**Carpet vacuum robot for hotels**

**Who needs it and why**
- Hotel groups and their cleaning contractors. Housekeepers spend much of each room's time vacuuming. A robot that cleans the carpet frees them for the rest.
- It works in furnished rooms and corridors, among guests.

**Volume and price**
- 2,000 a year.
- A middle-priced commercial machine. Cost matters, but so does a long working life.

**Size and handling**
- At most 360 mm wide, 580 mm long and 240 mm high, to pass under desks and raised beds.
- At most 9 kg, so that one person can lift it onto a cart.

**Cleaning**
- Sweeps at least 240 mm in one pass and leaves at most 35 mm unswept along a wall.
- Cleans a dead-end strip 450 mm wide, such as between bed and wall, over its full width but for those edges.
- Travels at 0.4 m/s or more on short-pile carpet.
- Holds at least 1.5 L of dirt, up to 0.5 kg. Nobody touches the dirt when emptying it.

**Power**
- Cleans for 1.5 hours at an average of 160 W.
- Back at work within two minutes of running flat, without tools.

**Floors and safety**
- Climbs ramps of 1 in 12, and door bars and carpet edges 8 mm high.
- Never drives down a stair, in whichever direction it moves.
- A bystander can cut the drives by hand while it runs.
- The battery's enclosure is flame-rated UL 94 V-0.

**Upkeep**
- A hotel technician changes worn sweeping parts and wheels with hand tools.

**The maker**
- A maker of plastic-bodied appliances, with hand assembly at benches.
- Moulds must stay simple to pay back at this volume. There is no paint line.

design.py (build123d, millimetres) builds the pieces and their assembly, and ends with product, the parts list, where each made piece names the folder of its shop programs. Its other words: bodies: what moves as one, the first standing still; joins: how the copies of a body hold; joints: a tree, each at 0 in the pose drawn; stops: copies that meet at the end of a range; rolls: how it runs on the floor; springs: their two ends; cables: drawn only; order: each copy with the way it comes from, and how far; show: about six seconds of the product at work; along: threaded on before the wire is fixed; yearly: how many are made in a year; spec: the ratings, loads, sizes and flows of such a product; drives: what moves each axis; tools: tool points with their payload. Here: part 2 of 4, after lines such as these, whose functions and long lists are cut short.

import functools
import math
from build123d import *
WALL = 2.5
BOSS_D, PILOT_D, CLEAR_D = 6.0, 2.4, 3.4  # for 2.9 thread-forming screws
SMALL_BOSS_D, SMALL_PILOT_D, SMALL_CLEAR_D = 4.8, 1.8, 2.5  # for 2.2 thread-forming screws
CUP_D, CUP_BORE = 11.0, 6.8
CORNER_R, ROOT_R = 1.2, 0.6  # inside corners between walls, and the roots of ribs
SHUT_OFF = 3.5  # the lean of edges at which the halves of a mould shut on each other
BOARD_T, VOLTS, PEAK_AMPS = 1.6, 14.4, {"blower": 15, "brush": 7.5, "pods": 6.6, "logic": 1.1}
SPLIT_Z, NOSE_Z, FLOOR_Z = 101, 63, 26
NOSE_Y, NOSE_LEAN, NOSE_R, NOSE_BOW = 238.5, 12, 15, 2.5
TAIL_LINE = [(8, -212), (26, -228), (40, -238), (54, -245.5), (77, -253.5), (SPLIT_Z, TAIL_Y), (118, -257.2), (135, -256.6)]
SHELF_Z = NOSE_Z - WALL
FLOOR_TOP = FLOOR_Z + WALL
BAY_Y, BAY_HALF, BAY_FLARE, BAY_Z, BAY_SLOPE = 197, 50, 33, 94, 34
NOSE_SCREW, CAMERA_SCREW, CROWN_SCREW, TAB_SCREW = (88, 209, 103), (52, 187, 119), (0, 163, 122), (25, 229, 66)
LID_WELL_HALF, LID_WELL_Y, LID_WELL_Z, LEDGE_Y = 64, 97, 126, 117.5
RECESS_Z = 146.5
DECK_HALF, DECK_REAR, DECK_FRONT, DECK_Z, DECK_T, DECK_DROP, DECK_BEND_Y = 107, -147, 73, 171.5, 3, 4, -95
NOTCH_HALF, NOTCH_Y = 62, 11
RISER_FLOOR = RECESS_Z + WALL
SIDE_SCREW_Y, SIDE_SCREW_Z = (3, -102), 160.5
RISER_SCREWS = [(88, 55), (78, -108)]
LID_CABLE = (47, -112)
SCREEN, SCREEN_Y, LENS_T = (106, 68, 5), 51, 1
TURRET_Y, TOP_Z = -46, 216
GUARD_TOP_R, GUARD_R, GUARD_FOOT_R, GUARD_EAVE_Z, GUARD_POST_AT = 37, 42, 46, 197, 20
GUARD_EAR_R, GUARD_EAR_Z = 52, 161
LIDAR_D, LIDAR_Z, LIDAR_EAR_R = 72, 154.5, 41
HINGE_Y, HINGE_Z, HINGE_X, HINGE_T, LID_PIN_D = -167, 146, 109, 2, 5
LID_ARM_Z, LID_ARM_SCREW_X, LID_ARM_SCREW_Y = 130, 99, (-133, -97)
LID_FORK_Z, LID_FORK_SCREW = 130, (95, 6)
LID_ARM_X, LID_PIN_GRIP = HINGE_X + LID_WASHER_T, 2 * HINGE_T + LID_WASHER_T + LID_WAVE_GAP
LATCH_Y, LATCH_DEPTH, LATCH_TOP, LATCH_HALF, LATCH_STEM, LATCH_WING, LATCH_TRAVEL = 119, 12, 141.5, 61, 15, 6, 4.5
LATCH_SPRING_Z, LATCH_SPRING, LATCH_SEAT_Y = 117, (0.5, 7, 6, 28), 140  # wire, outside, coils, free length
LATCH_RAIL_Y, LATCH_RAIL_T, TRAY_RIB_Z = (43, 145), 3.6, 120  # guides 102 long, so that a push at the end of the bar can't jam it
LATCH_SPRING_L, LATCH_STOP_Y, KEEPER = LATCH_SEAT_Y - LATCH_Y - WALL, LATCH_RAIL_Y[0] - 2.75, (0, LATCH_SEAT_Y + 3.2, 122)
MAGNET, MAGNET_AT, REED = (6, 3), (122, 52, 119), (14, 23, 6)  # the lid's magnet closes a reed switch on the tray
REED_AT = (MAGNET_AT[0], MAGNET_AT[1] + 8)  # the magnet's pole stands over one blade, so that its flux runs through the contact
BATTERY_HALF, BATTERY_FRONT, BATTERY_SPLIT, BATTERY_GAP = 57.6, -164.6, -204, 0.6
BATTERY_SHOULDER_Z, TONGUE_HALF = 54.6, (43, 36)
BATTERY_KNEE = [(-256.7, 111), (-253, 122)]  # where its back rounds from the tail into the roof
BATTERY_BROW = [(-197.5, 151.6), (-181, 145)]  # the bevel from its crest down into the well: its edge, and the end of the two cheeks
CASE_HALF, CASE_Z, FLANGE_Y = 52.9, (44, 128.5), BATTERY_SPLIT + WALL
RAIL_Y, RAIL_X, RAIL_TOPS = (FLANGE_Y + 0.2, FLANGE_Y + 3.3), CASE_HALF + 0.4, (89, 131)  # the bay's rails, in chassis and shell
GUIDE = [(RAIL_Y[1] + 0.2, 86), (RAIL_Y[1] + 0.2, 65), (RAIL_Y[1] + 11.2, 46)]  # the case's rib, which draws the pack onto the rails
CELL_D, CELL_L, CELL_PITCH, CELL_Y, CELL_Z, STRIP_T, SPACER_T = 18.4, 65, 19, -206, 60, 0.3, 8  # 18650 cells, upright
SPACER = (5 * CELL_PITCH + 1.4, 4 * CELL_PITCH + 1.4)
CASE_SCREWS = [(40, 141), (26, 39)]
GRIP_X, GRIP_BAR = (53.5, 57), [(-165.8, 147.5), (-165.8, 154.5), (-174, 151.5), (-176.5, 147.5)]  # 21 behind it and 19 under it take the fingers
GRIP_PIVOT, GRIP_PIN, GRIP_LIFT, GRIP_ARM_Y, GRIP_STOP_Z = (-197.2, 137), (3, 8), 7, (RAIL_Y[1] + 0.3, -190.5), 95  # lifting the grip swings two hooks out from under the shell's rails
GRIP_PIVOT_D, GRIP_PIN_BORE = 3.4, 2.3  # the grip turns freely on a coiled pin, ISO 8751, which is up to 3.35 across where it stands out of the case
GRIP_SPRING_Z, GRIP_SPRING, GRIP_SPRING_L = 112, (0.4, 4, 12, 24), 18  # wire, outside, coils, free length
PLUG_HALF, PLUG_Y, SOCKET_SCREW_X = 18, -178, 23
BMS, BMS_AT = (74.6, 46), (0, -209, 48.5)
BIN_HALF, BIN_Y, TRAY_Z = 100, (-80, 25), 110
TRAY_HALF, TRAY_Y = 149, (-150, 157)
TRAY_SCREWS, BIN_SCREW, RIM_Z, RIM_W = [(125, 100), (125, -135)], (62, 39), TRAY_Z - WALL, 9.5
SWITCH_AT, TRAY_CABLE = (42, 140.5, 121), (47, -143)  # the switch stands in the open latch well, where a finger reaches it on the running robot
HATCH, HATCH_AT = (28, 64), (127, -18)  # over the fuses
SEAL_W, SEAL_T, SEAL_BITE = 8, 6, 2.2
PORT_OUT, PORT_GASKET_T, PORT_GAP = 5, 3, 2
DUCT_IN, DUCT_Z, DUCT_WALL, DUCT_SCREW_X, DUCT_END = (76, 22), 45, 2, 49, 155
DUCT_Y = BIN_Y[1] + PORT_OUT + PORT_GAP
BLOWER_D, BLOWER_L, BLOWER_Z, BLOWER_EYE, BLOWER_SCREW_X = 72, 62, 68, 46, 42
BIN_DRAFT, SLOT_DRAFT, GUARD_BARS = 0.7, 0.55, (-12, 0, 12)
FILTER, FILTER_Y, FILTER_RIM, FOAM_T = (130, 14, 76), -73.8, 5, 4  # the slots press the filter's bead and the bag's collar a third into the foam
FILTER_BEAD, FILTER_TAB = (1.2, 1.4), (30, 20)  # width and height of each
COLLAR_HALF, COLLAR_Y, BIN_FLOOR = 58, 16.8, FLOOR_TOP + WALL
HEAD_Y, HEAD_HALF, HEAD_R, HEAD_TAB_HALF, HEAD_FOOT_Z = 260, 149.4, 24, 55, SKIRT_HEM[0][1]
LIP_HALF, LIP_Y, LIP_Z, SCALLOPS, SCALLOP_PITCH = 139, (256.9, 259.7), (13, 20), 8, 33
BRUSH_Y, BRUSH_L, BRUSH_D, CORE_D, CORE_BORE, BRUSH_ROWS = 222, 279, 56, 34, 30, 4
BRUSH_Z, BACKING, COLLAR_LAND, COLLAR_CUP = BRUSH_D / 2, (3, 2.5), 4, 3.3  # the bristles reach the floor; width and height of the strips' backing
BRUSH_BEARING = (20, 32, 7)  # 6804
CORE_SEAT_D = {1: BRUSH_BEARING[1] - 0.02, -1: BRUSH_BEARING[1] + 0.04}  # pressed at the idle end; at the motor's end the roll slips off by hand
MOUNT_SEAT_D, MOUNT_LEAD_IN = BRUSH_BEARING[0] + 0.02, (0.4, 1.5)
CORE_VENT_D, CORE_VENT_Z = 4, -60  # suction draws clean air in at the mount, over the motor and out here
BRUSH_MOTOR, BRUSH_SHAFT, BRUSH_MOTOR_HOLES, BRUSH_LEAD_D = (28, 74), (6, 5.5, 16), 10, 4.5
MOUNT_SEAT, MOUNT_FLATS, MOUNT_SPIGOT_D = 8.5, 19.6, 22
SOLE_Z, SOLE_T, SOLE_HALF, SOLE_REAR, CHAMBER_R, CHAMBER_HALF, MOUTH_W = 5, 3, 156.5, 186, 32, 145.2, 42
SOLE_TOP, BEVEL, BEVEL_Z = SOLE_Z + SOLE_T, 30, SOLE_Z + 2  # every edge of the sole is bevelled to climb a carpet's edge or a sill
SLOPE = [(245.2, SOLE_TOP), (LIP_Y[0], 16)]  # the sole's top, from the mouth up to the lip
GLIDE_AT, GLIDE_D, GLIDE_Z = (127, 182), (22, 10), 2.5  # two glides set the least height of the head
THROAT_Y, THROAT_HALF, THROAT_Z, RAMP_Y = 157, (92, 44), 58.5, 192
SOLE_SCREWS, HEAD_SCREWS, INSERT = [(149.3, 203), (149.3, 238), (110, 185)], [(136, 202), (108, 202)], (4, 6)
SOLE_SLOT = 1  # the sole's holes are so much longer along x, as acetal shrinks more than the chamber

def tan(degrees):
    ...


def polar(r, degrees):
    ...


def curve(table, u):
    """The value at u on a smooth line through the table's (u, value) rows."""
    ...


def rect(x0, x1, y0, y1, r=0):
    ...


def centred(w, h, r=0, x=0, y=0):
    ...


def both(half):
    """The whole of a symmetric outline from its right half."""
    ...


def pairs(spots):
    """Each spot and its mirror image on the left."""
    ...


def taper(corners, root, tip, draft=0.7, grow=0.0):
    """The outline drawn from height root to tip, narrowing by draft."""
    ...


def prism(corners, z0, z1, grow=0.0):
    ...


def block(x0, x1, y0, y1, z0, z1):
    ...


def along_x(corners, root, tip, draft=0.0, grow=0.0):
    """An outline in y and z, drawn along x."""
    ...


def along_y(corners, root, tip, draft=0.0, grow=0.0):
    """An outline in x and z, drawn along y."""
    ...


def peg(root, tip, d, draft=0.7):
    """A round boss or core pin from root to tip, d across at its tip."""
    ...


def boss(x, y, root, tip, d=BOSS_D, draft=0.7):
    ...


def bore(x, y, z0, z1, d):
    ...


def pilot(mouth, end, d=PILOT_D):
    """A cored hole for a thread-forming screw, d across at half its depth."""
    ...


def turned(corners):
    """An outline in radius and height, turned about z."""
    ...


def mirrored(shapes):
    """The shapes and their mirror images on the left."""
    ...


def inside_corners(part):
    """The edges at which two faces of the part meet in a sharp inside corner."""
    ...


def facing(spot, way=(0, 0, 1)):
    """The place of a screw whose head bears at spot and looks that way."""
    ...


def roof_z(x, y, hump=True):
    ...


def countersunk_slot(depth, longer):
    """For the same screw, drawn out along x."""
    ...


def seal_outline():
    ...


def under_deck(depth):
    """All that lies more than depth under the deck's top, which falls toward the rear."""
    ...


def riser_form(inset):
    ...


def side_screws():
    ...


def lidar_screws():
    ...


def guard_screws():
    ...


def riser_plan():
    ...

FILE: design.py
def make_riser():
    screen = centred(SCREEN[0], SCREEN[1], 1, y=SCREEN_Y)
    rim_z = RISER_FLOOR + SCREEN[2] + LENS_T + 1
    with BuildPart() as riser:
        add(riser_form(0))
        add(riser_form(WALL), mode=Mode.SUBTRACT)
        fillet(inside_corners(riser.part), 1)
        add(taper(screen, RISER_FLOOR - 1, rim_z, 2, 2.9) - taper(screen, RISER_FLOOR - 2, rim_z + 1, -1, 0.2))
        add(taper(centred(8, 8, 0, LID_CABLE[0], SCREEN_Y - SCREEN[1] / 2 - 1), rim_z + 1, RISER_FLOOR, 2), mode=Mode.SUBTRACT)
        add([boss(x, y, RISER_FLOOR - 1, LIDAR_Z) for x, y in lidar_screws()] + [boss(x, y, RISER_FLOOR - 1, RISER_FLOOR + 6) for x, y in pairs(RISER_SCREWS)])
        add([Pos(0, TURRET_Y, 0) * taper(rect(GUARD_R - 2, GUARD_FOOT_R + 0.5, -1, 1), RISER_FLOOR - 1, GUARD_EAR_Z - 0.1).rotate(Axis.Z, GUARD_POST_AT + 90 * k) for k in range(4)])  # props under the guard's posts
        fillet(inside_corners(riser.part), ROOT_R)
        add(under_deck(DECK_T), mode=Mode.INTERSECT)
        add(taper(riser_plan(), RECESS_Z, 180, 0.7), mode=Mode.INTERSECT)
        # When the open lid is pushed against its stop, the deck's four lugs bear on these ribs and not on their screws
        add(mirrored([taper(rect(DECK_HALF - WALL - 7, DECK_HALF - 1.5, y + 2.7, y + 5), RISER_FLOOR - 1, DECK_Z - DECK_T - 1.5) for y in SIDE_SCREW_Y]))
        add([bore(x, y, RECESS_Z - 1, 160, PILOT_D) for x, y in lidar_screws() + pairs(RISER_SCREWS)], mode=Mode.SUBTRACT)
        add([prism(centred(10, 26, 4.9, x, y), RECESS_Z - 1, RISER_FLOOR + 1) for x, y in pairs([LID_CABLE])], mode=Mode.SUBTRACT)
        add(riser_pins(3), mode=Mode.SUBTRACT)
    return riser.part


def riser_pins(reach):
    """The counterbored holes in the riser's sides."""
    return [facing(spot, (spot[0], 0, 0)) * turned([(0, -2), (CLEAR_D / 2, -2), (CLEAR_D / 2, 0), (3.6, 0), (3.6 + reach * tan(1), reach), (0, reach)]) for spot in side_screws()]


def deck_outline():
    return both([(DECK_HALF, DECK_REAR, 2), (DECK_HALF, DECK_FRONT, 3), (NOTCH_HALF, DECK_FRONT, 2), (NOTCH_HALF, NOTCH_Y, 4)])


def deck_form(inset):
    return taper([(x, y, max(r, inset + 0.8)) for x, y, r in deck_outline()], RISER_FLOOR + 0.3 - inset, 175, 0.7, 0.4 - inset) & under_deck(inset * DECK_T / WALL)


def deck_pins(reach):
    """The pilot holes for the four side screws."""
    return [peg((x + math.copysign(reach, x), y, z), (x - math.copysign(12, x), y, z), PILOT_D, 0) for x, y, z in side_screws()]


def deck_trim():
    """Where the riser's walls stand in for the deck's own."""
    return under_deck(DECK_T) - taper(rect(-DECK_HALF + WALL + 0.5, DECK_HALF - WALL - 0.5, -20, 100), 172, 140, 0.7)


def deck_notch():
    """The way of the screen's lead."""
    return taper(centred(9, 24, 0, LID_CABLE[0], NOTCH_Y + 7), RISER_FLOOR - 1, RISER_FLOOR + 5, SHUT_OFF)


def make_deck():
    with BuildPart() as deck:
        add(deck_form(0))
        fillet([e for e in deck.edges() if e.bounding_box().min.Z > DECK_Z - DECK_DROP - 1 and not (e.length > 2 * NOTCH_HALF + 9 and DECK_REAR + 5 < e.center().Y < 0)], 1.5)
        add([deck_form(WALL), deck_trim()], mode=Mode.SUBTRACT)
        fillet(inside_corners(deck.part), ROOT_R)
        add(mirrored([taper(rect(DECK_HALF - WALL - 8, DECK_HALF - WALL - 0.15, y - 2.7, y + 2.7), DECK_Z - 2, SIDE_SCREW_Z - 3.2) for y in SIDE_SCREW_Y]))
        add([boss(x, y, DECK_Z - 2, GUARD_EAR_Z + 2, SMALL_BOSS_D) for x, y in guard_screws()])
        add([bore(x, y, GUARD_EAR_Z, DECK_Z - DECK_T + 0.5, SMALL_PILOT_D) for x, y in guard_screws()], mode=Mode.SUBTRACT)
        add([bore(0, TURRET_Y, 160, 175, 2 * GUARD_FOOT_R + 0.6), *deck_pins(1)], mode=Mode.SUBTRACT)
        add(deck_notch(), mode=Mode.SUBTRACT)
    return deck.part


def guard_room():
    """Inside the foot ring, the posts and the cap."""
    return turned([(0, GUARD_EAR_Z), (GUARD_R + 1.3, GUARD_EAR_Z), (GUARD_R + 0.9, DECK_Z + 7), (GUARD_R, GUARD_EAVE_Z), (GUARD_R - 2.2, GUARD_EAVE_Z),
                   (GUARD_R - 2.4, TOP_Z - 13.3, 6), (GUARD_TOP_R - 1.8, TOP_Z - 2.9, 1), (0, TOP_Z - 2.9)])


def make_guard():
    knee, sill = TOP_Z - 13, DECK_Z + 6
    post = along_x(both([(9, sill - 2), (9, sill - 0.1), (2.5, sill, 4), (1.8, knee + 5)]), GUARD_R - 6, GUARD_EAR_R)
    with BuildPart() as guard:
        # The foot ring and the four posts, which are rounded into it and run out into the cap
        add([bore(0, 0, GUARD_EAR_Z, sill, 2 * GUARD_EAR_R), *[post.rotate(Axis.Z, GUARD_POST_AT + 90 * k) for k in range(4)]])
        add(turned([(0, GUARD_EAR_Z), (GUARD_FOOT_R + 0.2, GUARD_EAR_Z), (GUARD_FOOT_R, DECK_Z + 1.2, 1), (GUARD_R + 2.8, DECK_Z + 4, 3), (GUARD_R + 2.3, knee - 3, 6), (GUARD_R - 2.6, knee + 4), (0, knee + 4)]), mode=Mode.INTERSECT)
        add(turned([(0, TOP_Z - 0.6), (GUARD_TOP_R, TOP_Z - 0.6, 3), (GUARD_R - 0.2, knee, 8), (GUARD_R, GUARD_EAVE_Z), (0, GUARD_EAVE_Z)]))
        add(guard_room(), mode=Mode.SUBTRACT)
        within = turned([(0, DECK_Z), (GUARD_R + 1.6, DECK_Z), (GUARD_R + 0.6, knee - 3), (GUARD_R - 1.5, knee), (GUARD_R - 3.4, knee + 5.5), (0, knee + 5.5)])
        web = taper(rect(LIDAR_D / 2 + 2, GUARD_R + 1.4, -1.5, 1.5), knee + 6, DECK_Z + 3.5, 0.55) & within
        add([web.rotate(Axis.Z, GUARD_POST_AT + 90 * k) for k in range(4)])  # webs behind the posts take a knock
        add([prism(rect(GUARD_FOOT_R - 1, GUARD_EAR_R + 4, -4, 4, 2), GUARD_EAR_Z, GUARD_EAR_Z + 2).rotate(Axis.Z, a) for a in range(45, 360, 90)])
        add([bore(*polar(GUARD_EAR_R, a), GUARD_EAR_Z, GUARD_EAR_Z + 2, SMALL_CLEAR_D) for a in range(45, 360, 90)], mode=Mode.SUBTRACT)
        with BuildSketch(Plane.XY.offset(TOP_Z - 1)):
            for a in range(0, 360, 90):
                SlotArc(Edge.make_circle(29, start_angle=a + 22, end_angle=a + 68), 2.6)
        extrude(amount=1)
    return guard.part


def make_screen_lens():
    with BuildPart() as lens:
        with BuildSketch():
            RectangleRounded(SCREEN[0], SCREEN[1], 1)
        extrude(amount=LENS_T)
    return lens.part


# ---------------------------------------------------------------- Battery

def battery_section():
    return both([(TONGUE_HALF[1], FLOOR_TOP + 0.5, 1), (TONGUE_HALF[0], BATTERY_SHOULDER_Z), (BATTERY_HALF, BATTERY_SHOULDER_Z, 1), (BATTERY_HALF, 180)])


@functools.cache
def battery_form(inset, front):
    spots = [(curve(TAIL_LINE, z), z) for z in range(FLOOR_Z, SPLIT_Z + 1, 15)] + BATTERY_KNEE + [(y, roof_z(0, y)) for y in (-245, -235, -217, -194, -180)]
    line = Edge.make_spline([Vector(y, z) for y, z in spots])
    back = Edge.make_spline([line @ (k / 30) + (line % (k / 30)).rotate(Axis.Z, -90) * inset for k in range(31)])
    with BuildPart() as body:
        with BuildSketch(Plane.YZ):
            with BuildLine():
                add(back)
                Polyline(back @ 1, (-170, 150), (-170, 0), back @ 0)
            make_face()
        extrude(amount=BATTERY_HALF + 5, both=True)
        add(along_y([c[:2] if inset else c for c in battery_section()], front, -270, 0.55, -inset), mode=Mode.INTERSECT)
    return body.part


def cell_ribs(wall, root, tip):
    """Ribs on the right wall that carry the cells' spacers, hold them down and centre them."""
    side, ledge, top = SPACER[0] / 2 + 0.05, SPACER[0] / 2 - 3.2, CELL_Z + CELL_L + 0.05
    sections = [rect(ledge, wall, CELL_Z - 3.5, CELL_Z), rect(ledge, wall, top, top + 2.2), *[rect(side, wall, z - 1.1, z + 1.1) for z in (CELL_Z + SPACER_T - 2, top - SPACER_T + 2)]]
    return [along_y(section, root, tip, 0.52) for section in sections]


def board_slot(wall, root, stop, tip):
    """The right one of the two channels that the battery's board slides in, and its stop."""
    edge, low, high = BMS[0] / 2, BMS_AT[2], BMS_AT[2] + BOARD_T + 0.05
    return [along_y([(edge - 2, low - 2.5), (wall, low - 2.5), (wall, high + 2), (edge - 2, high + 2), (edge - 2, high), (edge + 0.05, high), (edge + 0.05, low), (edge - 2, low)], root, tip, 0.52),
            along_y(rect(edge - 1.8, edge + 1, low - 1, high + 1), root, stop, 0.52)]


def make_battery_cover():
    with BuildPart() as inside:
        add([peg((x, -250, z), (x, BATTERY_SPLIT, z), BOSS_D - 0.6, 0.55) for x, z in pairs(CASE_SCREWS)])
        add(mirrored(board_slot(TONGUE_HALF[0] + 2, -246, BMS_AT[1] - BMS[1] / 2 - 0.3, BATTERY_SPLIT - 1)))
        add(mirrored([*cell_ribs(BATTERY_HALF, -256, BATTERY_SPLIT - 1), along_y(centred(2, SPACER_T, 0, 2 * CELL_PITCH, CELL_Z + CELL_L - SPACER_T / 2 - 1), -258, CELL_Y - SPACER[1] / 2 - 0.1, 0.52)]))
        add(battery_form(WALL / 3, BATTERY_SPLIT + 1), mode=Mode.INTERSECT)
    with BuildPart() as cover:
        add(battery_form(0, BATTERY_SPLIT))
        add(battery_form(WALL, BATTERY_SPLIT + 1), mode=Mode.SUBTRACT)
        fillet(inside_corners(cover.part), CORNER_R)
        add(inside.part)
        add([pilot((x, BATTERY_SPLIT, z), (x, BATTERY_SPLIT - (15 if z > CASE_Z[1] else 20), z)) for x, z in pairs(CASE_SCREWS)], mode=Mode.SUBTRACT)
    return cover.part


def case_form(inset):
    body = along_y(rect(-CASE_HALF, CASE_HALF, *CASE_Z, 0 if inset else 3), BATTERY_SPLIT - inset, BATTERY_FRONT - inset, 0.55, -inset)
    return body.fillet(1, body.edges()) if inset else body


def case_flank(reach):
    """The room beside the case's right wall, ahead of the flange."""
    return along_x(rect(FLANGE_Y, BATTERY_FRONT - 3.4, CASE_Z[0] - 4, BATTERY_BROW[0][1] - 2.6), CASE_HALF - 1.4, reach, -0.6)


def make_battery_case():
    top, (brow, cheek), (pivot_y, pivot_z) = roof_z(0, BATTERY_SPLIT) - 0.2, BATTERY_BROW, GRIP_PIVOT
    stop_y = pivot_y + (GRIP_ARM_Y[1] - pivot_y) / math.cos(math.radians(GRIP_LIFT)) + (pivot_z - GRIP_STOP_Z) * tan(GRIP_LIFT)
    seat_y, guide = GRIP_ARM_Y[1] + GRIP_SPRING_L, GUIDE + [(y + 2.6, z) for y, z in GUIDE[::-1]]
    with BuildPart() as case:
        add(along_y(battery_section()[:3] + [(BATTERY_HALF, brow[1] - 1), (-BATTERY_HALF, brow[1] - 1)] + battery_section()[-3:], BATTERY_SPLIT, FLANGE_Y))
        add(mirrored([case_flank(BATTERY_HALF + 1)]), mode=Mode.SUBTRACT)
        add(along_x([(BATTERY_SPLIT, brow[1] - 2), (brow[0], brow[1] - 1.8), (*brow, 1), (BATTERY_SPLIT + 1.5, top, 4), (BATTERY_SPLIT, top + 0.05)], -60, 60) &
            along_y(centred(2 * BATTERY_HALF, 40, y=top), BATTERY_SPLIT, brow[0], 0.55))
        add(case_form(0))
        # Two cheeks carry the grip's pins
        add(mirrored([along_x([(BATTERY_SPLIT + 1, CASE_Z[1] - 2), (cheek[0] + 3, CASE_Z[1] - 2), (*cheek, 3), (brow[0] - 1, brow[1] - 0.2), (BATTERY_SPLIT + 1, brow[1] - 0.2)], 0, 60) &
                      along_y(rect(CASE_HALF - 3, CASE_HALF, 100, 170), BATTERY_SPLIT, cheek[0] + 4, 0.55),
                      along_y(centred(3, 7, 0, CASE_HALF - 3.2, pivot_z), FLANGE_Y - 1, pivot_y + 3.5, 0.55)]))
        add(case_form(WALL), mode=Mode.SUBTRACT)
        # On each side wall: the guide, the grip's stop and the seat of its spring
        add(mirrored([along_x(corners, CASE_HALF - 1, GRIP_X[1] + 0.3, 0.6) for corners in
                      (guide, rect(stop_y - 0.02, stop_y + 8, GRIP_STOP_Z, GRIP_STOP_Z + 2.4), rect(seat_y - 0.02, seat_y + 2.4, GRIP_SPRING_Z - 3.5, GRIP_SPRING_Z + 3.5))]))
        add(mirrored(cell_ribs(CASE_HALF - 1.2, BATTERY_FRONT - 1.5, BATTERY_SPLIT + 0.5) + board_slot(BMS[0] / 2 + 2.3, BATTERY_FRONT - 1.5, BMS_AT[1] + BMS[1] / 2 + 0.1, BATTERY_SPLIT + 0.5)))
        fillet([e for e in inside_corners(case.part) if e.length > (20 if e.center().Z < CELL_Z + CELL_L else 60)], ROOT_R)
        add([peg((x, BATTERY_SPLIT - 1, z), (x, FLANGE_Y + 1, z), CLEAR_D, 0) for x, z in pairs(CASE_SCREWS)], mode=Mode.SUBTRACT)
        add([plug_window(), *mirrored([grip_pivot(GRIP_PIN[0], CASE_HALF + 1)])], mode=Mode.SUBTRACT)
    return case.part


def grip_pivot(d, reach):
    return peg((GRIP_X[1] - GRIP_PIN[1] - 1.5, *GRIP_PIVOT), (reach, *GRIP_PIVOT), d, 0)


def plug_window(reach=1):
    return block(-PLUG_HALF, PLUG_HALF, PLUG_Y - 6, PLUG_Y + 6, CASE_Z[0] - reach, CASE_Z[0] + WALL + 1)


def grip_front():
    """The front edge of the grip's arms, from the bar down."""
    return [(GRIP_BAR[0][0], GRIP_PIVOT[1] + 4), (GRIP_ARM_Y[1], GRIP_SPRING_Z + 8), (GRIP_ARM_Y[1], RAIL_TOPS[0] - 0.8)]


def grip_hollow():
    (front, low), (_, high) = GRIP_BAR[:2]
    section = along_x([(front + 1, low + 1.8), (front + 1, high - 1.6), (front - 6, low + 2.9), (front - 6, low + 1.9)], -60, 60)
    return section & along_y(centred(2 * GRIP_X[0], 40, y=low), front + 1, front - 7, 1)


@functools.cache
def grip_moulding():
    """The grip before its pivots are drilled. Each hook has a ramp of 20 degrees under it."""
    (y, z), front, back, hook = GRIP_PIVOT, GRIP_BAR[0][0], GRIP_ARM_Y[0], SPLIT_Z - 0.3
    arm = grip_front() + [(back + 0.6, RAIL_TOPS[0] - 0.6), (FLANGE_Y, hook - 0.9), (FLANGE_Y, hook - 0.04), (back, hook), (back, z - 4.4), (y - 4, z - 4, 2.5), (y - 4, z + 4, 3.5),
                          (GRIP_BAR[3][0] - 2.5, z + 4.3, 3), (GRIP_BAR[3][0] + 2, GRIP_BAR[3][1] + 1.2), (front, GRIP_BAR[3][1] + 1.4)]
    with BuildPart() as grip:
        add(along_x(GRIP_BAR, -60, 60) & along_y(rect(-GRIP_X[1], GRIP_X[1], GRIP_BAR[0][1], 170), front, BATTERY_SPLIT, 0.55))
        add(grip_hollow(), mode=Mode.SUBTRACT)
        add(mirrored([along_x(arm, 0, 60) & along_y(rect(*GRIP_X, 70, 170), front, BATTERY_SPLIT, 0.55)]))
        add([peg((x, GRIP_ARM_Y[1] - 1, GRIP_SPRING_Z), (x, GRIP_ARM_Y[1] + GRIP_SPRING_L - 6, GRIP_SPRING_Z), GRIP_SPRING[1] - 1.45, 0.55) for x in (sum(GRIP_X) / 2, -sum(GRIP_X) / 2)])  # guides of the springs
    return grip.part


def make_battery_grip():
    with BuildPart() as grip:
        add(grip_moulding())
        add(mirrored([grip_pivot(GRIP_PIVOT_D, GRIP_X[1] + 1)]), mode=Mode.SUBTRACT)
    return grip.part


def make_grip_spring():
    return coil(*GRIP_SPRING[:2], GRIP_SPRING_L)


# ---------------------------------------------------------------- Cleaning head

def head_form(inset):
    """Inside, its front wall leans so far that the mould can part along it."""
    top = NOSE_Z - 0.6
    foot, crest = [HEAD_Y + 0.3 - (z - HEAD_FOOT_Z) * tan(SHUT_OFF) for z in (-20, top)] if inset else (HEAD_Y, HEAD_Y - 1)
    return along_x([(foot, -20), (crest, top, HEAD_R), (200, top), (200, -20)], -170, 170, 0, -inset)


def tab_form(inset):
    """The tongue of the head's cover that lies in the camera bay."""
    lift = (WALL + 0.3) / math.cos(math.radians(BAY_SLOPE))
    floor = lambda y: BAY_Z - (y - BAY_Y) * tan(BAY_SLOPE) + lift
    tab = along_x([(NOSE_Y + 4.5, 50), (NOSE_Y + 2.8, floor(NOSE_Y + 2.8), 4), (205, floor(205)), (205, 50)], -70, 70, 0, -inset)
    return tab & taper(rect(-HEAD_TAB_HALF, HEAD_TAB_HALF, 190, 280), 45, 100, SHUT_OFF, 1 if inset else 0.7)


def head_plan():
    back = NOSE_Y + 0.4
    return both([(HEAD_HALF, 270), (HEAD_HALF, back - NOSE_BOW), (HEAD_TAB_HALF, back), (HEAD_TAB_HALF, TAB_SCREW[1] - 7, 4)])


def lip_notch():
    half, top = LIP_HALF + 0.4, LIP_Z[1] + 0.4
    return along_y(both([(half + top * tan(SHUT_OFF), 0), (half, top)]), 250, 280)


def make_head_cover():
    with BuildPart() as cover:
        add([head_form(0), tab_form(0)])
        add([head_form(WALL), tab_form(WALL)], mode=Mode.SUBTRACT)
        add(taper(head_plan(), HEAD_FOOT_Z, 100, 0.55), mode=Mode.INTERSECT)
        fillet([e for e in inside_corners(cover.part) if e.length > HEAD_TAB_HALF], ROOT_R)
        add(lip_notch(), mode=Mode.SUBTRACT)
        add([boss(x, y, z + 18, z + WALL, CUP_D - 0.4) & tab_form(WALL / 3) for x, y, z in pairs([TAB_SCREW])])
        add([boss(x, y, z + 18, z + 2 * WALL - 1, CUP_BORE - 0.4) for x, y, z in pairs([TAB_SCREW])] + [bore(x, y, z, z + 9, CLEAR_D) for x, y, z in pairs([TAB_SCREW])], mode=Mode.SUBTRACT)
    return cover.part


def ramp_z(y):
    """The top of the sole plate, which climbs from the brush to the duct."""
    sill = DUCT_Z - DUCT_IN[1] / 2
    return SOLE_TOP + (sill - SOLE_TOP) * max(0, min(1, (RAMP_Y - y) / (RAMP_Y - THROAT_Y - 5)))


def under_ramp(depth):
    foot = (RAMP_Y, SOLE_TOP, 0 if depth else SOLE_T / 2)
    return along_x([(130, -20), (290, -20), (290, SOLE_TOP), foot, *[(y, ramp_z(y)) for y in (THROAT_Y + 5, 130)]], -180, 180, 0, -depth)


def sole_room():
    """What lies under the chamber's rim."""
    half, front = THROAT_HALF[0] + 4, BRUSH_Y + CHAMBER_R
    flat = along_x([(100, -30), (300, -30), (300, chamber_front_z()), (front - 3, chamber_front_z()), SLOPE[0], (100, SOLE_TOP)], -200, 200)
    return (under_ramp(0) & taper(rect(-half, half, 100, BRUSH_Y), 0, 70, SHUT_OFF, 0.5)) + flat

def chamber_front_z():
    """Where the chamber's front wall stands on the sole's slope."""
    return round(curve(SLOPE, BRUSH_Y + CHAMBER_R + 0.5), 1)


def throat_outline(bend):
    return both([(THROAT_HALF[1], THROAT_Y, 3.5), (THROAT_HALF[1], THROAT_Y + 9, 8), (THROAT_HALF[0], RAMP_Y, bend), (THROAT_HALF[0], BRUSH_Y - 2)])


def chamber_form(inset):
    top, low = BRUSH_Z + CHAMBER_R, SOLE_Z - inset
    lean = (top - low) * tan(1)
    barrel = along_x([(BRUSH_Y - CHAMBER_R - lean / 2, low), (BRUSH_Y + CHAMBER_R + lean / 2, low), (BRUSH_Y + CHAMBER_R - lean / 2, top, CHAMBER_R - 1), (BRUSH_Y - CHAMBER_R + lean / 2, top, CHAMBER_R - 1)], -160, 160, 0, -inset)
    barrel = (barrel & taper(rect(-CHAMBER_HALF, CHAMBER_HALF, 150, 290), top + 1, 0, -0.55, -inset)).solid()
    throat = taper(throat_outline(2 * inset), THROAT_Z - inset, SOLE_Z, -0.55, -inset)
    if inset:
        barrel = barrel.fillet(CORNER_R, [e for e in barrel.edges() if abs(e.center().X) > THROAT_HALF[0] and e.center().Z > SOLE_Z])
        throat = throat.fillet(ROOT_R, throat.edges().group_by(Axis.Z)[-1])
    return barrel + throat


def mount_notch():
    """Takes the wedge of a brush mount, and is open below."""
    top = BRUSH_Z + MOUNT_SPIGOT_D / 2 + 0.1
    half = lambda z: MOUNT_FLATS / 2 + 0.1 + (BRUSH_Z - z) * tan(SHUT_OFF)
    return along_x([(BRUSH_Y - half(0), 0), (BRUSH_Y + half(0), 0), (BRUSH_Y + half(top), top, 5), (BRUSH_Y - half(top), top, 5)], CHAMBER_HALF - 5, CHAMBER_HALF + 30)


def throat_mouth():
    top = THROAT_Z - WALL
    return along_y(both([(DUCT_IN[0] / 2 - 0.5 + top * tan(SHUT_OFF), 0), (DUCT_IN[0] / 2 - 0.5, top, 2)]), THROAT_Y - 30, THROAT_Y + 4)


def make_brush_chamber():
    lug = lambda x, y: [(CHAMBER_HALF - 1, y - 4), (x + 4, y - 4, 3.9), (x + 4, y + 4, 3.9), (CHAMBER_HALF - 1, y + 4)] if x > CHAMBER_HALF else \
        [(x - 4, y - 4, 3.9), (x + 4, y - 4, 3.9), (x + 4, BRUSH_Y - CHAMBER_R + 1), (x - 4, BRUSH_Y - CHAMBER_R + 1)]
    with BuildPart() as chamber:
        add(chamber_form(0))
        fillet(inside_corners(chamber.part), ROOT_R)
        add([boss(x, y, BRUSH_Z + CHAMBER_R / 2, SHELF_Z) for x, y in pairs(HEAD_SCREWS)])
        # Ribs bear on the chassis ahead of the screws and behind them
        add(mirrored([taper(rect(29, 31, THROAT_Y + 6, RAMP_Y), THROAT_Z - 1, SHELF_Z), *[taper(rect(x - 1, x + 1, y + 2, BRUSH_Y + 6), BRUSH_Z + CHAMBER_R / 2, SHELF_Z) for x, y in HEAD_SCREWS]]))
        add([chamber_form(WALL), sole_room()], mode=Mode.SUBTRACT)
        add([*mirrored([mount_notch()]), throat_mouth()], mode=Mode.SUBTRACT)
        add(mirrored([taper(lug(x, y), SOLE_TOP, SOLE_TOP + INSERT[1] + 1) for x, y in SOLE_SCREWS]))
        add([bore(x, y, SOLE_Z, SOLE_TOP + 10, INSERT[0]) for x, y in pairs(SOLE_SCREWS)] + [bore(x, y, SHELF_Z, SHELF_Z - 8, PILOT_D) for x, y in pairs(HEAD_SCREWS)], mode=Mode.SUBTRACT)
    return chamber.part


def under_bevel():
    """What lies under the bevel that runs from the sole up to its lip."""
    foot = LIP_Y[1] - (LIP_Z[0] - SOLE_Z) / tan(BEVEL)
    return along_x([(foot, 0), (foot, SOLE_Z), (LIP_Y[1], LIP_Z[0]), (300, LIP_Z[0]), (300, 0)], -200, 200)


def glide_hollows():
    return [Pos(x, y, 0) * turned([(0, GLIDE_Z + SOLE_T), (GLIDE_D[1] / 2 - 0.7, GLIDE_Z + SOLE_T), (GLIDE_D[0] / 2 - 2, SOLE_TOP), (0, SOLE_TOP)]) for x, y in pairs([GLIDE_AT])]


def make_sole_plate():
    (x, y), reach, throat, saddle = GLIDE_AT, GLIDE_D[0] / 2 + 4, THROAT_HALF[0] + 2, MOUNT_FLATS / 2 + 0.7
    tab = [(SOLE_SCREWS[2][0] - 10, SOLE_REAR), (SOLE_SCREWS[2][0] - 4, y - 7, 8), (x - 8, y - reach, 12), (x + 8, y - reach, 12), (x + reach + 5, SOLE_REAR - 2, 6), (SOLE_HALF, SOLE_REAR, 6)]
    edge = both([*tab, (SOLE_HALF, LIP_Y[0] - 4.5, 4), (LIP_HALF, LIP_Y[0] - 4.5), (LIP_HALF, HEAD_Y + 5)])
    mouth = centred(BRUSH_L + 6.4, MOUTH_W, 3, y=BRUSH_Y)
    with BuildPart() as sole:
        add([taper(edge, BEVEL_Z, SOLE_Z, 90 - BEVEL), taper(edge, BEVEL_Z, LIP_Z[1], 0.55)])
        add(along_x([(150, 0), (LIP_Y[1], 0), (LIP_Y[1], LIP_Z[0]), (LIP_Y[1] - 0.15, LIP_Z[1]), (LIP_Y[0] + 0.1, LIP_Z[1]), *SLOPE[::-1], (150, SOLE_TOP)], -170, 170), mode=Mode.INTERSECT)
        add([under_bevel(), block(-throat + 0.5, throat - 0.5, 150, RAMP_Y, 0, 10)], mode=Mode.SUBTRACT)
        add((under_ramp(0) - under_ramp(SOLE_T)) & taper(both([(THROAT_HALF[1] + 1.3, THROAT_Y - 0.55), (THROAT_HALF[1] + 1.3, THROAT_Y + 8), (throat, RAMP_Y - 3), (throat, RAMP_Y + 2)]), SOLE_Z, 60, 0.55))
        add(mirrored([taper(rect(CHAMBER_HALF - 2.2, CHAMBER_HALF + 0.4, BRUSH_Y - saddle, BRUSH_Y + saddle), SOLE_TOP, BRUSH_Z - MOUNT_SPIGOT_D / 2)]))  # saddles
        fillet([e for e in inside_corners(sole.part) if abs(e.center().Y - BRUSH_Y) < 1], ROOT_R)
        add([Pos(x, y, 0) * turned([(0, GLIDE_Z), (GLIDE_D[1] / 2, GLIDE_Z, 6), (GLIDE_D[0] / 2, SOLE_Z), (0, SOLE_Z)]) for x, y in pairs([GLIDE_AT])])
        add([prism(mouth, 0, SOLE_TOP + 1), taper(mouth, SOLE_Z + 1.1, SOLE_Z - 0.1, BEVEL - 90), *glide_hollows(), *scallops()], mode=Mode.SUBTRACT)
        add([prism(centred(16, 20, 7, x, BRUSH_Y + MOUTH_W / 2 - 2.5), 0, LIP_Z[0]) for x in scallop_xs()], mode=Mode.SUBTRACT)  # each scallop opens into the mouth
        add([Location((x, y, SOLE_Z + 0.2), (180, 0, 0)) * countersunk_slot(4, SOLE_SLOT) for x, y in pairs(SOLE_SCREWS)], mode=Mode.SUBTRACT)
    return sole.part


def scallop_xs():
    return [(k - (SCALLOPS - 1) / 2) * SCALLOP_PITCH for k in range(SCALLOPS)]


def scallops():
    """Air inlets: flutes that run down the bevel from the lip."""
    low, high = (Vector(0, y, z) for y, z in SLOPE)
    run, d = (high - low).normalized(), 56
    start = low + Vector(0, run.Z, -run.Y) * (d / 2 + 1.7) - run * 5
    return [Pos(x, 0, 0) * peg(start, start + run * 28, d, 0) for x in scallop_xs()]


def make_brush_core():
    with BuildPart() as core:
        Cylinder(CORE_D / 2, BRUSH_L)
        Cylinder(CORE_BORE / 2, BRUSH_L, mode=Mode.SUBTRACT)
        for end, seat in CORE_SEAT_D.items():
            with Locations((0, 0, end * (BRUSH_L - BRUSH_BEARING[2]) / 2)):
                Cylinder(seat / 2, BRUSH_BEARING[2], mode=Mode.SUBTRACT)
        chamfer([e for e in core.edges().filter_by(GeomType.CIRCLE) if abs(e.center().Z) > BRUSH_L / 2 - 0.1 and e.radius < CORE_D / 2 - 0.1], 0.4)
        add([peg((0, 0, CORE_VENT_Z), (*polar(CORE_D, a), CORE_VENT_Z), CORE_VENT_D, 0) for a in range(0, 360, 90)], mode=Mode.SUBTRACT)
    return core.part


def make_bristle_strip():  # nylon bristles crimped in an aluminium backing, which is bare at both ends
    (wide, high), half = BACKING, BRUSH_L / 2 - COLLAR_LAND - 0.1
    side = [(CORE_D / 2 - 1, wide / 2), (CORE_D / 2 + high, wide / 2), (BRUSH_D / 2 + 1, wide / 2 + 0.8)]
    with BuildSketch(Plane.XY.offset(-half)) as row:
        Polygon(*[(r, -w) for r, w in side], *side[::-1], align=None)
        Circle(BRUSH_D / 2 - 0.02, mode=Mode.INTERSECT)
        Circle(CORE_D / 2 + 0.03, mode=Mode.SUBTRACT)
    with BuildPart() as strip:
        add(Solid.extrude_linear_with_rotation(row.sketch.face(), (0, 0, 0), (0, 0, 2 * half), 180))
        add([turned(rect(CORE_D / 2 + high - 0.1, BRUSH_D, end * (half - COLLAR_CUP), end * (half + 1))) for end in (1, -1)], mode=Mode.SUBTRACT)
    return strip.part


def make_brush_collar():  # z = 0 at the core's end: it cups the strips' ends, and shrouds the mount's flange against hair
    land, cup, shroud, rim = CORE_D / 2 + 0.03, CORE_D / 2 + BACKING[1], CORE_D / 2 + 1.6, CORE_D / 2 + 4.2
    with BuildPart() as collar:
        add(turned([(land, -COLLAR_LAND), (land + 0.04, 0), (shroud, 0), (shroud + 0.05, 2.4), (rim - 0.12, 2.4), (rim, -COLLAR_LAND), (rim - 0.06, -COLLAR_LAND - COLLAR_CUP),
                    (cup + 0.3, -COLLAR_LAND - COLLAR_CUP), (cup, -COLLAR_LAND)]))
    return collar.part


def mount_spigot():
    """A wedge, narrow end up, that centres itself in the chamber's notch."""
    half, high = MOUNT_FLATS / 2, MOUNT_SPIGOT_D / 2
    return both([(half + high * tan(SHUT_OFF), -high, 7), (half - high * tan(SHUT_OFF), high, 7)])


def mount_vents():
    """Two windows in the mount's floor, and grooves that lead from them past the motor's tail."""
    return mirrored([taper(rect(4, MOUNT_SEAT_D / 2 + 2, -3, 3), -1, MOUNT_LEAD_IN[1] - 0.1, 2), taper(rect(4.1, 6.9, -2.8, 2.8), 0, WALL + 0.2, 2)])


def make_brush_mount():  # the fixed axle at each end of the brush; z = 0 is the face that takes the motor
    seat, hollow = MOUNT_SEAT_D / 2, BRUSH_MOTOR_HOLES / 2 + 2.6
    with BuildPart() as mount:
        add(turned([(0, 0), (seat - MOUNT_LEAD_IN[0], 0), (seat, MOUNT_LEAD_IN[1]), (seat, MOUNT_SEAT), (11.4, MOUNT_SEAT), (11.8, MOUNT_SEAT + 0.8, ROOT_R), (CORE_D / 2 + 1, MOUNT_SEAT + 0.8), (CORE_D / 2 + 1, MOUNT_SEAT + 2.8), (0, MOUNT_SEAT + 2.8)]))
        add(taper(mount_spigot(), MOUNT_SEAT + 2.8, MOUNT_SEAT + 7.5, 0.55))
        fillet(inside_corners(mount.part).group_by(Axis.Z)[-1], ROOT_R)
        add([boss(0, 0, MOUNT_SEAT + 8, WALL, 2 * hollow), bore(0, 0, 0, WALL, BRUSH_LEAD_D + 0.3), *mount_vents()], mode=Mode.SUBTRACT)
        add([bore(0, side * BRUSH_MOTOR_HOLES / 2, 0, WALL, 2.8) for side in (1, -1)], mode=Mode.SUBTRACT)
    return mount.part


def d_section(d, flat):
    with BuildSketch() as section:
        Circle(d / 2)
        with Locations((flat, 0)):
            Rectangle(d, d, mode=Mode.SUBTRACT)
    return section.sketch.face()


def dog_funnel():
    return turned([(0, -1), (BRUSH_SHAFT[0] / 2 + 2, -1), (BRUSH_SHAFT[0] / 2 - 0.7, 1.7), (0, 1.7)])


def make_brush_dog():  # bonded in the core; it slips onto the flat of the motor's shaft
    rim = CORE_BORE / 2 - 0.03
    with BuildPart() as dog:
        add(turned([(0, 0), (rim - 0.5, 0), (rim, 0.5), (rim - 0.14, 14), (rim - 1.9, 14), (rim - 2.1, 2.2), (5.6, 2.2), (5.4, 14), (0, 14)]))
        add([taper(rect(5, rim - 1, -0.7, 0.7), 2, 12).rotate(Axis.Z, a) for a in range(45, 360, 90)])
        fillet(inside_corners(dog.part), ROOT_R)
        extrude(d_section(BRUSH_SHAFT[0] + 0.1, BRUSH_SHAFT[1] + 0.1), 14, taper=-0.55, mode=Mode.SUBTRACT)
        add(dog_funnel(), mode=Mode.SUBTRACT)
    return dog.part


# ---------------------------------------------------------------- Air path

def bin_form(inset):
    tub = taper(seal_outline(), RIM_Z + inset, FLOOR_TOP + inset, BIN_DRAFT, -inset)
    return tub.fillet(CORNER_R + WALL - inset, tub.edges().group_by(Axis.Z)[0])


def inlet_outline():
    return centred(DUCT_IN[0] + 2, DUCT_IN[1] + 2, 4, y=DUCT_Z)


def outlet_outline():
    return centred(BLOWER_EYE, BLOWER_EYE, BLOWER_EYE / 2, y=BLOWER_Z)


def tray_outline():
    return both([(TRAY_HALF, TRAY_Y[0], 20), (TRAY_HALF, TRAY_Y[1] - 4, 25), (9, TRAY_Y[1]), (7, CROWN_SCREW[1] + 5, 3)])


def latch_hooks():
    """The right three of the hooks that keep the latch's rails down: x0, x1, y0, y1, and the height of their undersides."""
    spans = ((LATCH_RAIL_Y[0] + 1, LATCH_RAIL_Y[0] + 15), (LATCH_Y - 12, LATCH_Y + 5), (LATCH_RAIL_Y[1] - 11, LATCH_RAIL_Y[1] - 3))
    return [(LATCH_STEM + 2, LATCH_STEM + LATCH_WING + 0.3, *span, TRAY_Z + LATCH_RAIL_T + 0.4) for span in spans]


def hook_windows():
    return mirrored([taper(rect(x0, x1 + 0.1, y0, y1), z, RIM_Z, -SHUT_OFF) for x0, x1, y0, y1, z in latch_hooks()])


def bin_ports():
    """The inlet and the outlet: outline, wall, the way out, and the right one of its two screws."""
    return [(centred(DUCT_IN[0] + 2, DUCT_IN[1], 4, y=DUCT_Z), BIN_Y[1], 1, (DUCT_SCREW_X, DUCT_Z)), (outlet_outline(), BIN_Y[0], -1, (BLOWER_SCREW_X, BLOWER_Z))]


def port_bore(port, wall, out):
    return along_y(port, wall - out * 5, wall + out * 9, -0.6, -0.1)


def make_bin():
    floor, side, front = FLOOR_TOP + 2, FILTER[0] / 2, FILTER_Y + FILTER[1]
    with BuildPart() as tub:
        add(bin_form(0))
        # The rim carries the lid's seal, and two ears for the tray's screws
        add([taper(seal_outline(), RIM_Z - WALL, RIM_Z - WALL - 0.2, 89, RIM_W), prism(seal_outline(), RIM_Z - WALL, RIM_Z, RIM_W)])
        fillet(inside_corners(tub.part), CORNER_R)
        add([part for x, y in pairs([BIN_SCREW]) for part in (prism(rect(x - 5, x + 5, BIN_Y[1] + 2, y + 5, 3), RIM_Z - WALL + 0.1, RIM_Z), boss(x, y, RIM_Z - 1, RIM_Z - 8))])
        add([bore(x, y, RIM_Z - 9, RIM_Z, PILOT_D) for x, y in pairs([BIN_SCREW])], mode=Mode.SUBTRACT)
        for port, wall, out, screw in bin_ports():
            add(along_y(port, wall - out * 2, wall + out * PORT_OUT, 1, 2.6))
            add([peg((x, wall - out * 2, z), (x, wall + out * (PORT_OUT + PORT_GAP), z), BOSS_D, 1) for x, z in pairs([screw])])
        add(bin_form(WALL), mode=Mode.SUBTRACT)
        # Slots for the filter and for the bag's collar
        add(mirrored([taper([(side + 0.1, BIN_Y[0] + 1.6), (side + 2.9, BIN_Y[0] + 1.6), (side + 2.9, front + 2.8), (side - 4, front + 2.8), (side - 4, front), (side + 0.1, front)], floor, TRAY_Z - 25, SLOT_DRAFT)]))
        add(mirrored([taper([(COLLAR_HALF - 4, COLLAR_Y - 2.8), (COLLAR_HALF + 2.8, COLLAR_Y - 2.8), (COLLAR_HALF + 2.8, BIN_Y[1] - 1.6), (COLLAR_HALF + 0.1, BIN_Y[1] - 1.6), (COLLAR_HALF + 0.1, COLLAR_Y), (COLLAR_HALF - 4, COLLAR_Y)], floor, DUCT_Z + 25, SLOT_DRAFT)]))
        fillet([e for e in inside_corners(tub.part) if e.center().Z < RIM_Z - 9], ROOT_R)
        for port, wall, out, screw in bin_ports():
            add([port_bore(port, wall, out), *[pilot((x, wall + out * (PORT_OUT + PORT_GAP), z), (x, wall - out * 1.5, z)) for x, z in pairs([screw])]], mode=Mode.SUBTRACT)
        # Bars keep a finger from the impeller
        add([along_y(centred(2.2, BLOWER_EYE + 3, 0, x, BLOWER_Z), BIN_Y[0] + 4, BIN_Y[0] - 2, 1) - bin_form(WALL) for x in GUARD_BARS])
    return tub.part


def switch_stand(inset):
    return taper(centred(25, 19.5, 3, *SWITCH_AT[:2]), RIM_Z - inset, SWITCH_AT[2] - inset, 0.7, -inset)


def make_tray():  # covers the boards once they are wired, and holds the bin down by its rim
    side, stop, start = LATCH_STEM + LATCH_WING + 0.3, LATCH_RAIL_Y[1] + LATCH_TRAVEL, BIN_Y[1] + SEAL_W
    with BuildPart() as tray:
        add(prism(tray_outline(), RIM_Z, TRAY_Z))
        add(prism(seal_outline(), RIM_Z, TRAY_Z, SEAL_W - 1.8), mode=Mode.SUBTRACT)
        # Ribs from the bin to the crown screw carry the latch's pull, guide it and stop it; then its spring's seat and its hooks
        add(taper(both([(side, stop), (side, start + 4), (side + 0.8, start), (side + 2.2, start), (side + 2.2, stop + 2), (1, stop + 2), (1, CROWN_SCREW[1] - 2)]), TRAY_Z, TRAY_RIB_Z, 0.55))
        add(taper(both([(6, LATCH_SEAT_Y + 2.2), (6, LATCH_SEAT_Y - 3.5), (3.8, LATCH_SEAT_Y - 3.5), (3.8, LATCH_SEAT_Y)]), TRAY_Z - 1, KEEPER[2]))
        add([*[boss(x, y, TRAY_Z - 1, z) for x, y, z in (CROWN_SCREW, KEEPER)], switch_stand(0)])
        fillet(inside_corners(tray.part), ROOT_R)
        add(mirrored([taper(rect(x0 + 0.4, x1 + 1, y0 + 0.4, y1 - 0.4), z, z + 3, 1) for x0, x1, y0, y1, z in latch_hooks()]))
        add([*hook_windows(), switch_stand(WALL), prism(centred(19.1, 12.8, 0, *SWITCH_AT[:2]), SWITCH_AT[2] - WALL, SWITCH_AT[2])], mode=Mode.SUBTRACT)
        add([pilot(spot, (0, spot[1], TRAY_Z)) for spot in (CROWN_SCREW, KEEPER)], mode=Mode.SUBTRACT)
        add([bore(0, LATCH_STOP_Y, RIM_Z, TRAY_Z, 3.2), *[bore(x, y, RIM_Z, TRAY_Z, CLEAR_D) for x, y in pairs([*TRAY_SCREWS, BIN_SCREW])]], mode=Mode.SUBTRACT)
        ways = [centred(*HATCH, 8, *HATCH_AT), centred(12, 16, 4, REED_AT[0], REED_AT[1] - REED[1] / 2 - 17), *[centred(12, 30, 4, x, y - 1) for x, y in pairs([TRAY_CABLE])]]
        add([prism(corners, RIM_Z, TRAY_Z) for corners in ways], mode=Mode.SUBTRACT)
    return tray.part


def duct_form(inset):
    return along_y(inlet_outline(), DUCT_Y - inset, DUCT_END + inset, 0.52, DUCT_WALL - inset)


def make_duct():
    with BuildPart() as duct:
        add([duct_form(0), along_y(centred(2 * DUCT_SCREW_X + 9, DUCT_IN[1] + 9, 5, y=DUCT_Z), DUCT_Y, DUCT_Y + WALL)])
        add(duct_form(DUCT_WALL), mode=Mode.SUBTRACT)
        add([peg((x, DUCT_Y, DUCT_Z), (x, DUCT_Y + WALL, DUCT_Z), CLEAR_D, 0) for x in (DUCT_SCREW_X, -DUCT_SCREW_X)], mode=Mode.SUBTRACT)
    return duct.part


def gasket(corners, inner, outer, thickness):
    with BuildPart() as frame:
        add(prism(corners, 0, thickness, outer))
        add(prism(corners, 0, thickness, inner), mode=Mode.SUBTRACT)
    return frame.part


def make_lid_seal():
    return gasket(seal_outline(), -2.4, SEAL_W - 2.4, SEAL_T)


def make_duct_gasket():
    return gasket(centred(*DUCT_IN, 3), 0, 4, PORT_GASKET_T)


def make_blower_gasket():
    return gasket(centred(BLOWER_EYE, BLOWER_EYE, BLOWER_EYE / 2), 0, 6, PORT_GASKET_T)


def make_filter():  # its frame is a wedge that suits the bin's wall and slots; only a narrow bead presses the foam, so that it draws out by its tab with about 20 N
    (wide, deep, high), rim, (bead_w, bead_h), (tab_w, tab_h) = FILTER, FILTER_RIM, FILTER_BEAD, FILTER_TAB
    bead = centred(wide - rim, high - rim, rim - 0.5, y=high / 2)
    with BuildPart() as pleats:
        add(along_x([(bead_h, 0), (deep, 0), (deep + high * tan(SLOT_DRAFT), high), (bead_h - high * tan(BIN_DRAFT), high)], -wide / 2, wide / 2))
        fillet(pleats.edges(), ROOT_R + 0.2)
        add(Rot(BIN_DRAFT, 0, 0) * (along_y(bead, 0, bead_h + 1, 0, bead_w / 2) - along_y(bead, -1, bead_h + 2, 0, -bead_w / 2)))
        add(along_y(rect(-tab_w / 2, tab_w / 2, high - 4, high + tab_h, 4), deep - 2, deep) - along_y(centred(tab_w - 10, tab_h - 8, 5, y=high + tab_h / 2), 0, deep + 1))
        add(block(rim - wide / 2, wide / 2 - rim, -2, rim, rim, high - rim), mode=Mode.SUBTRACT)
        with Locations([((k - 9) * 6.2, deep if k % 2 else rim, high / 2) for k in range(19)]):
            Box(4.6, 2 * (deep - rim) - 3, high - 2 * rim - 1, mode=Mode.SUBTRACT)
    return pleats.part


def make_filter_seal():
    return gasket(centred(FILTER[0], FILTER[2], FILTER_RIM + 2), -FILTER_RIM - 0.2, -0.2, FOAM_T)


def make_bag_seal():
    return gasket(centred(DUCT_IN[0], DUCT_IN[1] - 1, 4), 0, 4, FOAM_T)


def sack_form(inset):
    """The bag fills the bin, over and beside the filter, and leaves room at its back for the swing of the lid's rib."""
    with BuildPart() as sack:
        add(prism(rect(-BIN_HALF + 4, BIN_HALF - 4, BIN_Y[0] + 8, COLLAR_Y - 3, 8), BIN_FLOOR + inset, RECESS_Z - 4 - inset, -inset))
        fillet(sack.edges().group_by(Axis.Z)[-1], 7 - inset)
        fillet(sack.edges().group_by(Axis.Z)[0], 2 - inset)
        for half, top in ((FILTER[0] / 2 + 3.5, RIM_Z + 1), (FILTER_TAB[0] / 2 + 1.5, RIM_Z + FILTER_TAB[1] + 1)):
            add(prism(rect(-half, half, BIN_Y[0], FILTER_Y + FILTER[1] + 3.5), 0, top + inset, inset), mode=Mode.SUBTRACT)
    return sack.part


def make_bag():
    mouth, high = centred(*DUCT_IN, 4, y=DUCT_Z + 1), DUCT_Z + 30 - BIN_FLOOR
    wedge = [(COLLAR_Y, BIN_FLOOR), (COLLAR_Y + 2, BIN_FLOOR), (COLLAR_Y + 2 + high * tan(BIN_DRAFT), BIN_FLOOR + high), (COLLAR_Y - high * tan(SLOT_DRAFT), BIN_FLOOR + high)]
    with BuildPart() as bag:
        add(along_x(wedge, -COLLAR_HALF, COLLAR_HALF))
        fillet(bag.edges(), ROOT_R + 0.2)
        add([sack_form(0), along_y(mouth, COLLAR_Y - 4, COLLAR_Y + 1, 0, 1)])
        add([sack_form(0.6), along_y(mouth, COLLAR_Y - 5, COLLAR_Y + 3)], mode=Mode.SUBTRACT)
    return bag.part


def make_bag_flap():  # hangs inside the bag's mouth; the air lifts it, and it falls shut on the dirt. z = 0 at its root
    with BuildPart() as flap:
        add(along_y(rect(-DUCT_IN[0] / 2 - 2, DUCT_IN[0] / 2 + 2, -DUCT_IN[1] - 3.5, 0, 3), -0.2, 0.28))
    return flap.part


def make_blower():  # z runs from its inlet face to its tail
    r = BLOWER_D / 2
    with BuildPart() as blower:
        add(turned([(BLOWER_EYE / 2, 0), (r, 0, 2), (r, 26, 2), (22, 28), (22, BLOWER_L, 3), (0, BLOWER_L), (0, 21), (r - 1.5, 21), (r - 1.5, WALL), (BLOWER_EYE / 2, WALL)]))
        add(mirrored([prism(rect(r - 3, BLOWER_SCREW_X + 4.5, -5, 5, 3), 0, WALL)]))
        add([bore(x, 0, 0, WALL, CLEAR_D) for x in (BLOWER_SCREW_X, -BLOWER_SCREW_X)] + [bore(0, 0, 20, 45, 5.05)], mode=Mode.SUBTRACT)
        add([prism(rect(25, r - 3, -6, 6, 2), 20, 30).rotate(Axis.Z, a) for a in range(0, 360, 45)], mode=Mode.SUBTRACT)
    return blower.part


def make_impeller():
    r = BLOWER_D / 2 - 5
    with BuildPart() as impeller:
        add(turned([(0, 6), (4, 6), (8, 16), (r, 17), (r, 18.5), (2.5, 18.5), (2.5, 44), (0, 44)]))
        add([(Pos(11, 0, 0) * Rot(0, 0, 35) * block(0, r - 10.5, -0.5, 0.5, 4, 17.2)).rotate(Axis.Z, a) for a in range(0, 360, 40)])
    return impeller.part


# ---------------------------------------------------------------- Lid latch and hinges

def latch_form(inset):
    stem = along_y(rect(-LATCH_STEM, LATCH_STEM, TRAY_Z + 0.05, LATCH_TOP - 1, 0 if inset else 0.5), LATCH_Y + LATCH_DEPTH + inset, LATCH_Y + inset, 0.55, -inset)
    return stem.fillet(ROOT_R, stem.edges()) if inset else stem


def make_latch():
    front, nose_z, low = LATCH_Y + LATCH_DEPTH, LID_WELL_Z + 0.05, TRAY_Z + 0.1
    inner, outer, edge, (tail, tip) = LATCH_STEM - WALL + 0.05, LATCH_STEM - 0.1, LATCH_STEM + LATCH_WING, LATCH_RAIL_Y
    rail = [(edge, low, ROOT_R), (edge, low + LATCH_RAIL_T), (outer, low + LATCH_RAIL_T, ROOT_R), (outer, TRAY_RIB_Z)]
    with BuildPart() as latch:
        # A channel runs back from the stem and two rails run forward, all with chamfered ends
        add(along_y(both(rail + [(inner - 0.9, TRAY_RIB_Z), (inner - 0.9, low + LATCH_RAIL_T, ROOT_R)]), front, tail, 0.55))
        add(mirrored([along_y(rail + [(inner, TRAY_RIB_Z), (inner, low)], front, tip, 0.55)]))
        add(prism(both([(edge - 2.4, tail), (edge + 0.5, tail + 6), (edge + 0.5, tip - 4), (edge - 1.5, tip)]), TRAY_Z, TRAY_RIB_Z), mode=Mode.INTERSECT)
        add(along_x([(tip - 1, TRAY_Z), (tip + 1, TRAY_Z), (tip + 1, TRAY_Z + 2)], -edge, edge), mode=Mode.SUBTRACT)  # clears the root of the tray's stop
        add([latch_form(0), along_y(rect(-LATCH_HALF, LATCH_HALF, LATCH_TOP - 3.5, LATCH_TOP, 1), front, LATCH_Y, 0.55)])
        fillet([e for e in inside_corners(latch.part) if e.center().Z > LID_WELL_Z and e.length > 5], CORNER_R)
        add(latch_form(WALL), mode=Mode.SUBTRACT)
        # Three noses with a lead-in hook over the lid's ledge, and a peg holds the spring
        for x in (-9, 0, 9):
            add(along_y(rect(x - 1.2, x + 1.2, nose_z, nose_z + 8), LATCH_Y + 1, LEDGE_Y - 3, 0.55) & along_x([(LEDGE_Y - 2.5, nose_z - 1), (LATCH_Y + 1, nose_z - 1), (LATCH_Y + 1, nose_z + 7.9), (LEDGE_Y - 2.5, nose_z + 1)], -20, 20))
        add(peg((0, LATCH_Y + 1, LATCH_SPRING_Z), (0, LATCH_Y + WALL + 3, LATCH_SPRING_Z), LATCH_SPRING[1] - 2.6))
    return latch.part


def coil(wire, outside, length):
    with BuildPart() as spring:
        Cylinder(outside / 2, length, align=(Align.CENTER, Align.CENTER, Align.MIN))
        Cylinder(outside / 2 - wire, length, align=(Align.CENTER, Align.CENTER, Align.MIN), mode=Mode.SUBTRACT)
    return spring.part


def make_latch_spring():
    return coil(*LATCH_SPRING[:2], LATCH_SPRING_L)


def angle_plate(sheet):
    """Sheet with one square bend along x, inside radius t. The foot lies on z = 0 from y = 0 on; the legs stand at y = -2 t to -t, drawn in x and z from z = 2 t up."""
    t = sheet["t"]
    with BuildPart() as plate:
        add(prism(sheet["foot"], 0, t))
        for leg in sheet["legs"]:
            add(along_y(leg, -t, -2 * t))
            with BuildSketch(Plane.YZ.offset(leg[0][0])):
                with Locations((0, 2 * t)):
                    Circle(2 * t)
                    Circle(t, mode=Mode.SUBTRACT)
                    Rectangle(2 * t, 2 * t, align=Align.MAX, mode=Mode.INTERSECT)
            extrude(amount=leg[1][0] - leg[0][0])
        add([bore(x, y, -1, t + 1, d) for x, y, d in sheet["foot holes"]] + [peg((x, 0, z), (x, -3 * t, z), d, 0) for x, z, d in sheet["leg holes"]], mode=Mode.SUBTRACT)
        for window in sheet.get("windows", []):
            add(along_y(window, 0, -3 * t), mode=Mode.SUBTRACT)
    return plate.part


def lid_arm_sheet(hand):
    """x = 0 on the hinge's axis; hand is 1 on the right and -1 on the left."""
    t, eye = HINGE_T, HINGE_Z - LID_ARM_Z
    near, far = LID_ARM_SCREW_Y[0] - HINGE_Y - 6, LID_ARM_SCREW_Y[1] - HINGE_Y + 6
    leg = [(near, 2 * t), (far, 2 * t), (far, eye - 2.6, 2), (14, eye - 2.6, 4), (3, eye + 5.8, 5), (-5.8, eye + 5.8, 5.5), (-5.8, 2 * t + 3, 9), (near, 2 * t + 3, 1)]
    leg = [(hand * c[0], *c[1:]) for c in leg]
    if hand < 0:
        leg = [leg[1], leg[0], *leg[:1:-1]]
    reach = LID_ARM_X - t - LID_ARM_SCREW_X
    return {"t": t, "foot": [(hand * near, 0), (hand * far, 0), (hand * far, reach + 6, 3), (hand * near, reach + 6, 3)], "legs": [leg],
            "foot holes": [(hand * (y - HINGE_Y), reach, CLEAR_D) for y in LID_ARM_SCREW_Y], "leg holes": [(0, eye, LID_PIN_D + 0.1)]}


def make_right_lid_arm():
    return angle_plate(lid_arm_sheet(1))


def make_left_lid_arm():
    return angle_plate(lid_arm_sheet(-1))


def lid_fork_sheet():
    t, eye, half = HINGE_T, HINGE_Z - LID_FORK_Z, LID_FORK_SCREW[1] + 5
    reach = HINGE_X - 2 * t - LID_FORK_SCREW[0]
    return {"t": t, "foot": [(-half, 0), (half, 0), (half, reach + 6, 3), (-half, reach + 6, 3)], "legs": [[(-half, 2 * t), (half, 2 * t), (half, eye - 2, 3), (5, eye + 5.3, 4), (-5, eye + 5.3, 4), (-half, eye - 2, 3)]],
            "foot holes": [(side * LID_FORK_SCREW[1], reach, CLEAR_D) for side in (1, -1)], "leg holes": [(0, eye, LID_PIN_D + 0.1)]}


def make_lid_bracket():
    return angle_plate(lid_fork_sheet())
